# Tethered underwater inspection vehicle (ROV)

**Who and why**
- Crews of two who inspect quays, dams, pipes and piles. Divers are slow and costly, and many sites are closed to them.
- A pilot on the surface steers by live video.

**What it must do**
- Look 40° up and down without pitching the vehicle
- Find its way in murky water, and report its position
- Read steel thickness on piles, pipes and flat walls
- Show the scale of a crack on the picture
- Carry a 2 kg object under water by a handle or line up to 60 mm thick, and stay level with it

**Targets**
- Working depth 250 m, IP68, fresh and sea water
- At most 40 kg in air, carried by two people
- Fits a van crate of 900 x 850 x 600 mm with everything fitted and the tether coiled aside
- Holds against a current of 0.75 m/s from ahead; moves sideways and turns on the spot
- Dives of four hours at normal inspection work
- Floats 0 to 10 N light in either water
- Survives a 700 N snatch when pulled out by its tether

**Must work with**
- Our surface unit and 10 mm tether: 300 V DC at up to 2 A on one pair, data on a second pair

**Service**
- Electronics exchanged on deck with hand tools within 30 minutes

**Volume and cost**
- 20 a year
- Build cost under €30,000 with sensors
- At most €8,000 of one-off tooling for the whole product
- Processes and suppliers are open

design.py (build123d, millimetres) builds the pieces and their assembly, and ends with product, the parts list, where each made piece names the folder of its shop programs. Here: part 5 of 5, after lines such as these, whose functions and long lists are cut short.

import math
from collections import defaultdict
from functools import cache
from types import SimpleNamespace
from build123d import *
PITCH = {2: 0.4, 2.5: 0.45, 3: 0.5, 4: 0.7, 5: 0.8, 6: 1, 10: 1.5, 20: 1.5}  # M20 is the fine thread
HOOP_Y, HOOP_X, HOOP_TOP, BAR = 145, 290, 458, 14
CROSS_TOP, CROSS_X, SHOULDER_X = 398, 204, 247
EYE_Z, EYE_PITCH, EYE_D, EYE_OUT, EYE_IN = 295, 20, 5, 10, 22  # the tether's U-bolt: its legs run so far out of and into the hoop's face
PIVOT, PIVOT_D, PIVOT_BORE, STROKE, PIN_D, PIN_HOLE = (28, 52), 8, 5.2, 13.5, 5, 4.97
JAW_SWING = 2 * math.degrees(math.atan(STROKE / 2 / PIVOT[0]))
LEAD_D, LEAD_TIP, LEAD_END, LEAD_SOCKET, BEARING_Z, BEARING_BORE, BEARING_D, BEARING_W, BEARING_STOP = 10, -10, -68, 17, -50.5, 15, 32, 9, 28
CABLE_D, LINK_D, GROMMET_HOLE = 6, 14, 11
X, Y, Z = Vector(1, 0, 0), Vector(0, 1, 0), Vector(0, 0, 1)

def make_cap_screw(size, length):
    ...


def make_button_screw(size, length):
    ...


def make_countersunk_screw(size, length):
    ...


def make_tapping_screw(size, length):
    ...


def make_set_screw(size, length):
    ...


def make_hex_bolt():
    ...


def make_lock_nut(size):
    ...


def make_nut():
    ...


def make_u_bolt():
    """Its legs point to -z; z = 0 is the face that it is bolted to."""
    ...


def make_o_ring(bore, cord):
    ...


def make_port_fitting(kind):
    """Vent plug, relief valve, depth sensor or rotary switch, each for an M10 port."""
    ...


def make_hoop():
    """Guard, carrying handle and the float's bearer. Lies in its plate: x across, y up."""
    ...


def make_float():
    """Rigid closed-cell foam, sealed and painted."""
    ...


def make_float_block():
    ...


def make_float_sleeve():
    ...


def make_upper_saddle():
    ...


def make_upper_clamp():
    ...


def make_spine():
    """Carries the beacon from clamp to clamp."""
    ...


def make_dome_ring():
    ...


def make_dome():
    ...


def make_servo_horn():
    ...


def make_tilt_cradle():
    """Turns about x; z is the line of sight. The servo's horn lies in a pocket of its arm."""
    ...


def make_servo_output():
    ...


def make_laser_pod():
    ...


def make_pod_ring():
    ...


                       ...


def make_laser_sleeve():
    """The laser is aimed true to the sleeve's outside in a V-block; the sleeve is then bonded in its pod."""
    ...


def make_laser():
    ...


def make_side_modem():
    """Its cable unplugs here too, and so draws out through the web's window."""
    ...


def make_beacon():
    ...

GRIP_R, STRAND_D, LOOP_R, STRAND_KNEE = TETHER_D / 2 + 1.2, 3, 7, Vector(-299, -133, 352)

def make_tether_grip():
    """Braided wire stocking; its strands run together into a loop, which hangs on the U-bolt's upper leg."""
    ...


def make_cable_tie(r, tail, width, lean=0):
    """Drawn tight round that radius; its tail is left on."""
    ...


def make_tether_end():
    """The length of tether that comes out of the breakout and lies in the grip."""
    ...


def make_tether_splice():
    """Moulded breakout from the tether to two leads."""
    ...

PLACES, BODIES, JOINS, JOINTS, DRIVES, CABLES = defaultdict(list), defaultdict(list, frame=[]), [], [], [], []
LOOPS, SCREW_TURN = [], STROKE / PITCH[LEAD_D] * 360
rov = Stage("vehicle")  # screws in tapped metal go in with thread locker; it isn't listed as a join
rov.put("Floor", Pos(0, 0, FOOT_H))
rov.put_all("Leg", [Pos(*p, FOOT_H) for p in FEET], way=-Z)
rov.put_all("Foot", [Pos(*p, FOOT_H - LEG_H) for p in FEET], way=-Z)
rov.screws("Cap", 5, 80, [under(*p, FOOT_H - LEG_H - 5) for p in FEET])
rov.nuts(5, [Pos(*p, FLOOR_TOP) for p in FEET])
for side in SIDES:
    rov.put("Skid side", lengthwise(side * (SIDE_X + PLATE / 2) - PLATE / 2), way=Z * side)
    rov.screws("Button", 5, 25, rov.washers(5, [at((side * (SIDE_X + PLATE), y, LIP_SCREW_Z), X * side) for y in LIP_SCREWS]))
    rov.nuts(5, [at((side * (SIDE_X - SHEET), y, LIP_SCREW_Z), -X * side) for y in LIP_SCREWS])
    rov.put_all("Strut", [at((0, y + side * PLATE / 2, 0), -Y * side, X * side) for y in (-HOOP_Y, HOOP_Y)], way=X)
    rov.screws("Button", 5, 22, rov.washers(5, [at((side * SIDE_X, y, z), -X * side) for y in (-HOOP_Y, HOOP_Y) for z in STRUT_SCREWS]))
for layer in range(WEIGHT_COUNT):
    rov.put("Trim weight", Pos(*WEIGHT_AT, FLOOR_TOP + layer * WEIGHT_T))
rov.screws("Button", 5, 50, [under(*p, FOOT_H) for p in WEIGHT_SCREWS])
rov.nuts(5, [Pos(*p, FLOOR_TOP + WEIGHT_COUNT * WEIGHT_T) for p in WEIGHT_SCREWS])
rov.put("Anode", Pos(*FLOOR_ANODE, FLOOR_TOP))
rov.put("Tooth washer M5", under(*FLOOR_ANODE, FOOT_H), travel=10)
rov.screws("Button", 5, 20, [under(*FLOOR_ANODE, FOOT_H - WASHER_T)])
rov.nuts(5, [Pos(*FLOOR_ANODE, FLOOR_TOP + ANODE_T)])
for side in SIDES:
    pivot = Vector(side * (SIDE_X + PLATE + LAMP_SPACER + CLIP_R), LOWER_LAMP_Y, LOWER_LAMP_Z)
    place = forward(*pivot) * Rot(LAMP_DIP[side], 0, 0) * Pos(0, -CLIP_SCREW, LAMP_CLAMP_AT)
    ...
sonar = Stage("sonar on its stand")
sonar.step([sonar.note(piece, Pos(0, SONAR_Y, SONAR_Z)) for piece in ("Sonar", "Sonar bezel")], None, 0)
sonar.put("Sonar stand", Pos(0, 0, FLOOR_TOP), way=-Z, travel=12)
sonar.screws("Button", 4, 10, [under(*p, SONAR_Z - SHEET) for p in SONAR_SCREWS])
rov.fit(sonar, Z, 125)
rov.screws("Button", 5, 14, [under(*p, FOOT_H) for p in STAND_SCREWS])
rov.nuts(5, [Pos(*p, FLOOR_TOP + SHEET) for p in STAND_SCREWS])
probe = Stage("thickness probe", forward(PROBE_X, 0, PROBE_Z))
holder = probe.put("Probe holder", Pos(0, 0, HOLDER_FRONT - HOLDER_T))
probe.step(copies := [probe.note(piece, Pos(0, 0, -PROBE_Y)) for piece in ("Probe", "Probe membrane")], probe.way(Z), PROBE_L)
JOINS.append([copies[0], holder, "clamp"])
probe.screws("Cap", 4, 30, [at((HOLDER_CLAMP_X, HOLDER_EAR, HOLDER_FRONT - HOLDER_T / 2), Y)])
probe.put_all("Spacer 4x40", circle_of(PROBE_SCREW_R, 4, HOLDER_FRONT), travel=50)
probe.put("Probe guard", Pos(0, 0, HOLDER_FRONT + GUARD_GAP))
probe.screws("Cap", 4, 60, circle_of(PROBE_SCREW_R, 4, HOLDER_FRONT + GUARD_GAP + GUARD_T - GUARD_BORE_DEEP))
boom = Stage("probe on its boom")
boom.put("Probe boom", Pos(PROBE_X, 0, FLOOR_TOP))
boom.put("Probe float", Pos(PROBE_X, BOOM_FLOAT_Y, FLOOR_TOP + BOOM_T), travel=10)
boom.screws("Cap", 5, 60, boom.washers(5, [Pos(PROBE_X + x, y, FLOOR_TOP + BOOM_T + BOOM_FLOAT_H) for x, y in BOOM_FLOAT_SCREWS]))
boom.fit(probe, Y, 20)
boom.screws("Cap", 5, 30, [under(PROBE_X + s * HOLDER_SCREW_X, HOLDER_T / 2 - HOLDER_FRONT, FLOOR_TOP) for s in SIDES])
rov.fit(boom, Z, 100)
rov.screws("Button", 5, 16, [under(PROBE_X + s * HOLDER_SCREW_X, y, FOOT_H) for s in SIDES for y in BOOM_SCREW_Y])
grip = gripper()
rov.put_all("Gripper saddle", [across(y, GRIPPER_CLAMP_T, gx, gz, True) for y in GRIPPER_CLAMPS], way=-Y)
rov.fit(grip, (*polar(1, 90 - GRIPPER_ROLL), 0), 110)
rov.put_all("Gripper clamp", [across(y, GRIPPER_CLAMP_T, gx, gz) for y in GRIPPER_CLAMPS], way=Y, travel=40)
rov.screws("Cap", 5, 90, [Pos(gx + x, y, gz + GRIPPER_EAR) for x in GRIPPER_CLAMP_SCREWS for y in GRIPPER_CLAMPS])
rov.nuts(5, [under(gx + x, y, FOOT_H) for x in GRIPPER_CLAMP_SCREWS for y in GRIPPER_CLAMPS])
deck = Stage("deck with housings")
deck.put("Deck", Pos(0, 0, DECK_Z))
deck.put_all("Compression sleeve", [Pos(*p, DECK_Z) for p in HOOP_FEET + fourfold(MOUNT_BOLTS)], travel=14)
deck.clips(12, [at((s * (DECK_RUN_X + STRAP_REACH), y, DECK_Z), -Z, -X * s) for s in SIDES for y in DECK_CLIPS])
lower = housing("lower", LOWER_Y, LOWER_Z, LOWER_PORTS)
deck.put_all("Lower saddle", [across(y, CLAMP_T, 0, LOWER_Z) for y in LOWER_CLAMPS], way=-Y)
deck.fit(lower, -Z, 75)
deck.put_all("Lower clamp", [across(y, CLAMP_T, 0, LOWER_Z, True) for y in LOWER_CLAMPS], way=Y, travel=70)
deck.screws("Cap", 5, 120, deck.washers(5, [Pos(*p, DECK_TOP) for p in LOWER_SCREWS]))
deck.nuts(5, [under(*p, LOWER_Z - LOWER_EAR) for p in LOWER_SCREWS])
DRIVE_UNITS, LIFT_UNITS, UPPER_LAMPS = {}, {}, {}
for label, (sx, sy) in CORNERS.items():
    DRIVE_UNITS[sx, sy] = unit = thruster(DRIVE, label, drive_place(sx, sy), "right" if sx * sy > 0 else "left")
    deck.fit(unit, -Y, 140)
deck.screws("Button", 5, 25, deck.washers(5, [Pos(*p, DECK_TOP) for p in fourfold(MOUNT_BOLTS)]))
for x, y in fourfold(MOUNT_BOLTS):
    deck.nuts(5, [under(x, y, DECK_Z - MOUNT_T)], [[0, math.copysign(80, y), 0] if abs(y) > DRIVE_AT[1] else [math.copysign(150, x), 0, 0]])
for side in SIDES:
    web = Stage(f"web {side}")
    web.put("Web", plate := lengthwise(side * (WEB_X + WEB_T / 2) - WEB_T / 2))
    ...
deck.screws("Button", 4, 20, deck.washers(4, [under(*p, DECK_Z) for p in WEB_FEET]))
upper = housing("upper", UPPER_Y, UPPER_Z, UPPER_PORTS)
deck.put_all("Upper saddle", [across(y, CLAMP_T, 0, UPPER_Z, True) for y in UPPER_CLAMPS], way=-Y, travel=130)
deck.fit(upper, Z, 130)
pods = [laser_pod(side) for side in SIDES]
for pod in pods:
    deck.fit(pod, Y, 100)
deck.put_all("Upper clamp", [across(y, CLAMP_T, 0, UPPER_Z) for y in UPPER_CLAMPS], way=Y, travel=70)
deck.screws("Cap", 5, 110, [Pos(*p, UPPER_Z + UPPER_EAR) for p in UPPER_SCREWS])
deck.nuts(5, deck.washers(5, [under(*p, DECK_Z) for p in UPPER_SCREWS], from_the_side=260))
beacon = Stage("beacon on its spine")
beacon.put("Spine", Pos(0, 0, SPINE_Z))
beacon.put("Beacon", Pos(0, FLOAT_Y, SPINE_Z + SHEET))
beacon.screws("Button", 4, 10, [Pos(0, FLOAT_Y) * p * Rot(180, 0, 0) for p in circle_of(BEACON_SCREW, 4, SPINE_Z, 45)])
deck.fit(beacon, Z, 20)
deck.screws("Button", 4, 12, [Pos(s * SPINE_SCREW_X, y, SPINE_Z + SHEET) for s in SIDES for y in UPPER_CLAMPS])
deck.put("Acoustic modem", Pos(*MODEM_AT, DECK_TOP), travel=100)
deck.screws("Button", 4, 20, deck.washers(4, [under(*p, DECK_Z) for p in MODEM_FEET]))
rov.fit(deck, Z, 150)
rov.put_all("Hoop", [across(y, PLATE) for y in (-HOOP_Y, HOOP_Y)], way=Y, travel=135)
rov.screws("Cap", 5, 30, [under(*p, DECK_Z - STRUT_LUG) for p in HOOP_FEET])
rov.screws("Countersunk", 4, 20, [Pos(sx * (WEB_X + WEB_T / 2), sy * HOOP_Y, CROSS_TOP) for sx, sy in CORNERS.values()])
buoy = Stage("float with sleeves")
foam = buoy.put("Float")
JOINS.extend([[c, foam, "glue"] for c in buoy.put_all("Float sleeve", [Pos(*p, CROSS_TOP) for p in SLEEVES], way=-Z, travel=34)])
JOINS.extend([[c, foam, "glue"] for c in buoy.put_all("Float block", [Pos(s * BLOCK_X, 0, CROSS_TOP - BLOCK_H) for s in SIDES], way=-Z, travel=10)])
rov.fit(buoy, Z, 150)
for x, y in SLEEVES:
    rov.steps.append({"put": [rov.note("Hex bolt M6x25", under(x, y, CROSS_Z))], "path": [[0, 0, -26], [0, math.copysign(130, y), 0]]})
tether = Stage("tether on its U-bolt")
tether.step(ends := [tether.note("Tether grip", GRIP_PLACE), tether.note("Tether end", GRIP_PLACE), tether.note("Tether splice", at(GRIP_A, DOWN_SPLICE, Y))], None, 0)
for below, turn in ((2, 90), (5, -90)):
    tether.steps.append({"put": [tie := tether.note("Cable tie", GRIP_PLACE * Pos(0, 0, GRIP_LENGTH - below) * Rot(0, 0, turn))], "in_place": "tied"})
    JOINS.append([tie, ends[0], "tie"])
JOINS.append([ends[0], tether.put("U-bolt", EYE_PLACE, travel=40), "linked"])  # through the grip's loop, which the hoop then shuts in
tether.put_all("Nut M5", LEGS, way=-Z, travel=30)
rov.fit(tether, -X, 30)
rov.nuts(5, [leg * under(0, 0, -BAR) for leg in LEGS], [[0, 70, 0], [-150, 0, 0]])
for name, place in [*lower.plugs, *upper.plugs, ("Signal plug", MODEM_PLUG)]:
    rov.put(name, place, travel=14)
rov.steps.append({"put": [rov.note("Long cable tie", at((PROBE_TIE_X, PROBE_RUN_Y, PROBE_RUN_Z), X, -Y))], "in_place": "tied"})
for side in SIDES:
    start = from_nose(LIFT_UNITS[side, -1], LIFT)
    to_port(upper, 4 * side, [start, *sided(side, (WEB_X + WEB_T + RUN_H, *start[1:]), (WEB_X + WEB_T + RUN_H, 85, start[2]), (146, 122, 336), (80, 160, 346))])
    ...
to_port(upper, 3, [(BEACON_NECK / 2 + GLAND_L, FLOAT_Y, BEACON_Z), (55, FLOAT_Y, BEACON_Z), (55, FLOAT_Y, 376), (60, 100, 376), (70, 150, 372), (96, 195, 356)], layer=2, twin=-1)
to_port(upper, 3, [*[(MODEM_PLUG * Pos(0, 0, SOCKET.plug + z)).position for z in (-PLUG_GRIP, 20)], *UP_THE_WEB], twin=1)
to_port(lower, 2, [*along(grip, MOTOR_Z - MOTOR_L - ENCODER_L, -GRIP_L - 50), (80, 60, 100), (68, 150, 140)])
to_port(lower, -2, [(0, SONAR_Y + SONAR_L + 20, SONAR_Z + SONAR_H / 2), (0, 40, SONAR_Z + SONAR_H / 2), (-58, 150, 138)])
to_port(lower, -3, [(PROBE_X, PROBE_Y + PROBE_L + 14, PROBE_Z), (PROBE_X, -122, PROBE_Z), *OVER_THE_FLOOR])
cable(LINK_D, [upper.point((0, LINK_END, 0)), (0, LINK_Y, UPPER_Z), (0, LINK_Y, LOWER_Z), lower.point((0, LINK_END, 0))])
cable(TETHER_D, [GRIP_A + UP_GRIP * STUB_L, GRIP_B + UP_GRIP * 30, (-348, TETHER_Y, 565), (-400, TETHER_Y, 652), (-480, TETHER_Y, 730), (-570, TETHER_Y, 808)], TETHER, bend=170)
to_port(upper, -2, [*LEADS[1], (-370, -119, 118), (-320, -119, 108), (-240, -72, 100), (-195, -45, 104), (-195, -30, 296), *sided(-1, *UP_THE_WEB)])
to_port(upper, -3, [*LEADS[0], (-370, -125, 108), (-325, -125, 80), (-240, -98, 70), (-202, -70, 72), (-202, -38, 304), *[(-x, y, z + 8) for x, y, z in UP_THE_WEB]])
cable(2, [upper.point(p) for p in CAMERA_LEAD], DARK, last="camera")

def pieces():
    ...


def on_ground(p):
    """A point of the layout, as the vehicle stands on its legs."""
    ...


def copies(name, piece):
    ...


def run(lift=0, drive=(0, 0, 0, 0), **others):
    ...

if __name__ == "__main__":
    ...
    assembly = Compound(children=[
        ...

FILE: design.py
        *copies("Tilt servo output", make_servo_output()),  # Tilt servo output

        *copies("Servo horn", make_servo_horn()),  # Servo horn
        *copies("Tilt cradle", make_tilt_cradle()),  # Tilt cradle
        *copies("Depth sensor", make_port_fitting("depth")),  # Depth sensor
        *copies("Dome", make_dome()),  # Dome
        *copies("Dome ring", make_dome_ring()),  # Dome ring
        *copies("Upper saddle", make_upper_saddle()),  # Upper saddle
        *copies("Laser pod", make_laser_pod()),  # Laser pod
        *copies("Laser sleeve", make_laser_sleeve()),  # Laser sleeve
        *copies("Laser", make_laser()),  # Laser
        *copies("Pod window", make_pod_window()),  # Pod window
        *copies("Pod ring", make_pod_ring()),  # Pod ring
        *copies("Upper clamp", make_upper_clamp()),  # Upper clamp
        *copies("Spine", make_spine()),  # Spine
        *copies("Beacon", make_beacon()),  # Beacon
        *copies("Acoustic modem", make_side_modem()),  # Acoustic modem
        *copies("Hoop", make_hoop()),  # Hoop
        *copies("Float", make_float()),  # Float
        *copies("Float block", make_float_block()),  # Float block
        *copies("Float sleeve", make_float_sleeve()),  # Float sleeve
        *copies("Hex bolt M6x25", make_hex_bolt()),  # Hex bolt M6x25
        *copies("Tether end", make_tether_end()),  # Tether end
        *copies("Tether grip", make_tether_grip()),  # Tether grip
        *copies("Tether splice", make_tether_splice()),  # Tether splice
        *copies("Cable tie", make_cable_tie(GRIP_R, 15, 2.5, 30)),  # Cable tie
        *copies("Long cable tie", make_cable_tie(CABLE_D / 2, 46, 4.8)),  # Long cable tie
        *copies("U-bolt", make_u_bolt()),  # U-bolt
        *copies("Button screw M2.5x12", make_button_screw(2.5, 12)),  # Button screw M2.5x12
        *copies("Button screw M3x10", make_button_screw(3, 10)),  # Button screw M3x10
        *copies("Button screw M3x12", make_button_screw(3, 12)),  # Button screw M3x12
        *copies("Button screw M3x16", make_button_screw(3, 16)),  # Button screw M3x16
        *copies("Button screw M3x25", make_button_screw(3, 25)),  # Button screw M3x25
        *copies("Button screw M3x5", make_button_screw(3, 5)),  # Button screw M3x5
        *copies("Button screw M3x8", make_button_screw(3, 8)),  # Button screw M3x8
        *copies("Button screw M4x10", make_button_screw(4, 10)),  # Button screw M4x10
        *copies("Button screw M4x12", make_button_screw(4, 12)),  # Button screw M4x12
        *copies("Button screw M4x14", make_button_screw(4, 14)),  # Button screw M4x14
        *copies("Button screw M4x20", make_button_screw(4, 20)),  # Button screw M4x20
        *copies("Button screw M4x35", make_button_screw(4, 35)),  # Button screw M4x35
        *copies("Button screw M5x14", make_button_screw(5, 14)),  # Button screw M5x14
        *copies("Button screw M5x16", make_button_screw(5, 16)),  # Button screw M5x16
        *copies("Button screw M5x20", make_button_screw(5, 20)),  # Button screw M5x20
        *copies("Button screw M5x22", make_button_screw(5, 22)),  # Button screw M5x22
        *copies("Button screw M5x25", make_button_screw(5, 25)),  # Button screw M5x25
        *copies("Button screw M5x35", make_button_screw(5, 35)),  # Button screw M5x35
        *copies("Button screw M5x50", make_button_screw(5, 50)),  # Button screw M5x50
        *copies("Button screw M5x8", make_button_screw(5, 8)),  # Button screw M5x8
        *copies("Cap screw M2x8", make_cap_screw(2, 8)),  # Cap screw M2x8
        *copies("Cap screw M3x16", make_cap_screw(3, 16)),  # Cap screw M3x16
        *copies("Cap screw M3x20", make_cap_screw(3, 20)),  # Cap screw M3x20
        *copies("Cap screw M3x40", make_cap_screw(3, 40)),  # Cap screw M3x40
        *copies("Cap screw M4x20", make_cap_screw(4, 20)),  # Cap screw M4x20
        *copies("Cap screw M4x30", make_cap_screw(4, 30)),  # Cap screw M4x30
        *copies("Cap screw M4x40", make_cap_screw(4, 40)),  # Cap screw M4x40
        *copies("Cap screw M4x60", make_cap_screw(4, 60)),  # Cap screw M4x60
        *copies("Cap screw M5x110", make_cap_screw(5, 110)),  # Cap screw M5x110
        *copies("Cap screw M5x120", make_cap_screw(5, 120)),  # Cap screw M5x120
        *copies("Cap screw M5x30", make_cap_screw(5, 30)),  # Cap screw M5x30
        *copies("Cap screw M5x45", make_cap_screw(5, 45)),  # Cap screw M5x45
        *copies("Cap screw M5x60", make_cap_screw(5, 60)),  # Cap screw M5x60
        *copies("Cap screw M5x80", make_cap_screw(5, 80)),  # Cap screw M5x80
        *copies("Cap screw M5x90", make_cap_screw(5, 90)),  # Cap screw M5x90
        *copies("Countersunk screw M4x20", make_countersunk_screw(4, 20)),  # Countersunk screw M4x20
        *copies("Lock nut M4", make_lock_nut(4)),  # Lock nut M4
        *copies("Lock nut M5", make_lock_nut(5)),  # Lock nut M5
        *copies("Nut M5", make_nut()),  # Nut M5
        *copies("O-ring 12x2", make_o_ring(12, 2)),  # O-ring 12x2
        *copies("O-ring 24x2", make_o_ring(24, 2)),  # O-ring 24x2
        *copies("O-ring 35x1.5", make_o_ring(35, 1.5)),  # O-ring 35x1.5
        *copies("O-ring 44x2.5", make_o_ring(44, 2.5)),  # O-ring 44x2.5
        *copies("O-ring 90x2.5", make_o_ring(90, 2.5)),  # O-ring 90x2.5
        *copies("O-ring 98x3.5", make_o_ring(98, 3.5)),  # O-ring 98x3.5
        *copies("Set screw M3x4", make_set_screw(3, 4)),  # Set screw M3x4
        *copies("Set screw M3x5", make_set_screw(3, 5)),  # Set screw M3x5
        *copies("Tapping screw 2.2x13", make_tapping_screw(2.2, 13)),  # Tapping screw 2.2x13
        *copies("Tapping screw 2.2x6.5", make_tapping_screw(2.2, 6.5)),  # Tapping screw 2.2x6.5
        *copies("Tapping screw 2.2x9.5", make_tapping_screw(2.2, 9.5)),  # Tapping screw 2.2x9.5
        *copies("Tapping screw 2.9x13", make_tapping_screw(2.9, 13)),  # Tapping screw 2.9x13
        *copies("Tapping screw 2.9x16", make_tapping_screw(2.9, 16)),  # Tapping screw 2.9x16
        *copies("Tapping screw 2.9x9.5", make_tapping_screw(2.9, 9.5)),  # Tapping screw 2.9x9.5
    ])
    product = {
        "name": "Tethered inspection ROV",
        "yearly": 20,
        "pieces": pieces(),
        "bodies": BODIES,
        "joins": JOINS,
        "joints": [joint | {"at": on_ground(joint["at"])} for joint in JOINTS],
        "loops": [loop | {"at": on_ground(loop["at"])} for loop in LOOPS],
        "couples": [{"follows": "push rod", "drive": "gripper screw", "ratio": PITCH[LEAD_D] / 360, "between": [grip.rod, grip.spindle]}],
        "stops": [{"joint": "push rod", "at": STROKE, "between": [grip.rod, grip.buffer]}, {"joint": "push rod", "at": 0, "between": grip.jaws}],
        "drives": DRIVES,
        "tools": [{"on": grip.jaws[0], "at": on_ground(grip.point((0, 0, 135))), "payload_kg": 2}],
        "balances": True,
        # Supply rails; all wire inside is silicone-insulated, for 200 C
        #   14.8 V, 150 A on 16 mm2: battery, its plug, main fuse 150 A and main switch to the lower bus bars. The switch reports its current to the lower board, trips on overload, and lets no current back.
        #   14.8 V, 100 A on 10 mm2: link fuse 100 A and the link cable, on to the upper bus bars (86 A at most).
        #   300 V, 2 A: the tether's power pair, on the one orange plug of its own size and key, upper port -2, to the isolated converter only; the pack can't feed back into it.
        #   17 V, 30 A on 4 mm2: the converter, over its 40 A fuse, to the upper bus bars. It carries the mean load (about 320 W); at its limit the bars sink to the pack's voltage, and the pack gives the peaks.
        #   16.4 V, 5 A (1 A a cell): the charger, from the lower bus bars to the pack's charge port, is the only way into the cells. A thermistor of its own in the pack stops it under 0 and over 45 C.
        #   All eight thrusters at their rated torque draw 127 A. At their peak they would draw 180 A: the lower board scales the pulses back by the measured current, and by the pack's other thermistor.
        #   The speed controllers freewheel, and brake nothing back into the bars.
        #   14.8 V on 2.5 mm2: each control board. One fuse, 6.3 A, feeds the gripper driver and the ports; lamps, sensor socket and both outlets have a resettable fuse each behind it.
        #   5 V, 3 A, behind a fuse of its own: each board's step-down converter: computer, tilting camera, tilt servo and, over a resettable fuse, the lasers. 3.3 V: its controller and all its signals.
        #   Stop: the sealed rotary switch, lower port 0, works the main switch with one pole and the converter's enable with the other, and so cuts all drives.
        # Drivers and inputs
        #   Drive thrusters (25 A each, 1.5 mm2): four 30 A speed controllers in the lower housing, ports 4, 5, -4, -5. Lift thrusters (20 A each): the same in the upper housing. Their pulses come from that housing's board.
        #   Gripper motor (2 A, limited to 2.4 A, which is 700 N on the rod): DRV8870 on the lower board, port 2. Its encoder slows it before each end; it is homed by the shunt's current, shutting slowly.
        #   Tilt servo (0.8 A): upper board, servo socket. Lasers: a MOSFET on the upper board, port 2.
        #   Lamps (0.65 A each, from a step-down driver of their own): a MOSFET on each board; both lamps share a plug, lower port 3 and upper port -1.
        #   Sensor socket (supply and RS-485): probe, lower port -3; beacon and acoustic modem, upper port 3. Depth sensor: upper port 1.
        #   Outlets: sonar (lower port -2) and fixed camera below; tether modem and network switch above.
        #   Network switch: tether modem (the tether's data pair, upper port -3), computer, sonar and fixed camera.
        #   The link cable's six pairs: sonar 2, fixed camera 2, RS-485 between the boards 1, the converter's enable 1.
        #   The boards stop the thrusters one second after the link is lost or a leak probe is wet.
        "cables": CABLES,
        "order": rov.steps,
        "show": [
            {"light": True, "seconds": 0.3},
            {"move": run(-1080, camera_tilt=40), "seconds": 1.2, "steady": True},
            {"move": run(-1440, (1080, -1080, 1080, -1080), camera_tilt=-40, gripper_screw=SCREW_TURN), "seconds": 1.8, "steady": True},
            {"move": run(-1800, (1440, -1440, 1440, -1440), camera_tilt=25, gripper_screw=0), "seconds": 1.8, "steady": True},
            {"move": run(-720, (2160, -720, 2160, -720), camera_tilt=0), "seconds": 1.2, "steady": True},
        ],
        "spec": {
            "grams": 35500,
            "volts": 14.8, "watts": 2200, "ip": 68,
            "work": [{"drive": "gripper screw", "by": "motor", "out": "right jaw", "travel": round(JAW_SWING), "newtons": 6000, "rated": 600}],
            "loads": [{"on": "Hoop-1", "newtons": 175, "way": [0, 0, 1], "at": on_ground((SHOULDER_X + 20, -HOOP_Y, HOOP_TOP - BAR))},  # carried by two hands
                      {"on": "Hoop-1", "newtons": 700, "way": [-0.14, 0, 0.99], "at": on_ground((-HOOP_X, -HOOP_Y, EYE_Z))},  # snatched out of the water by its tether
                      {"on": "Drive duct-1", "newtons": 90, "way": DRIVE_UNITS[-1, -1].way(Z)}, {"on": "Lift duct-1", "newtons": 50, "way": [0, 0, 1]}],  # full thrust
        },
    }
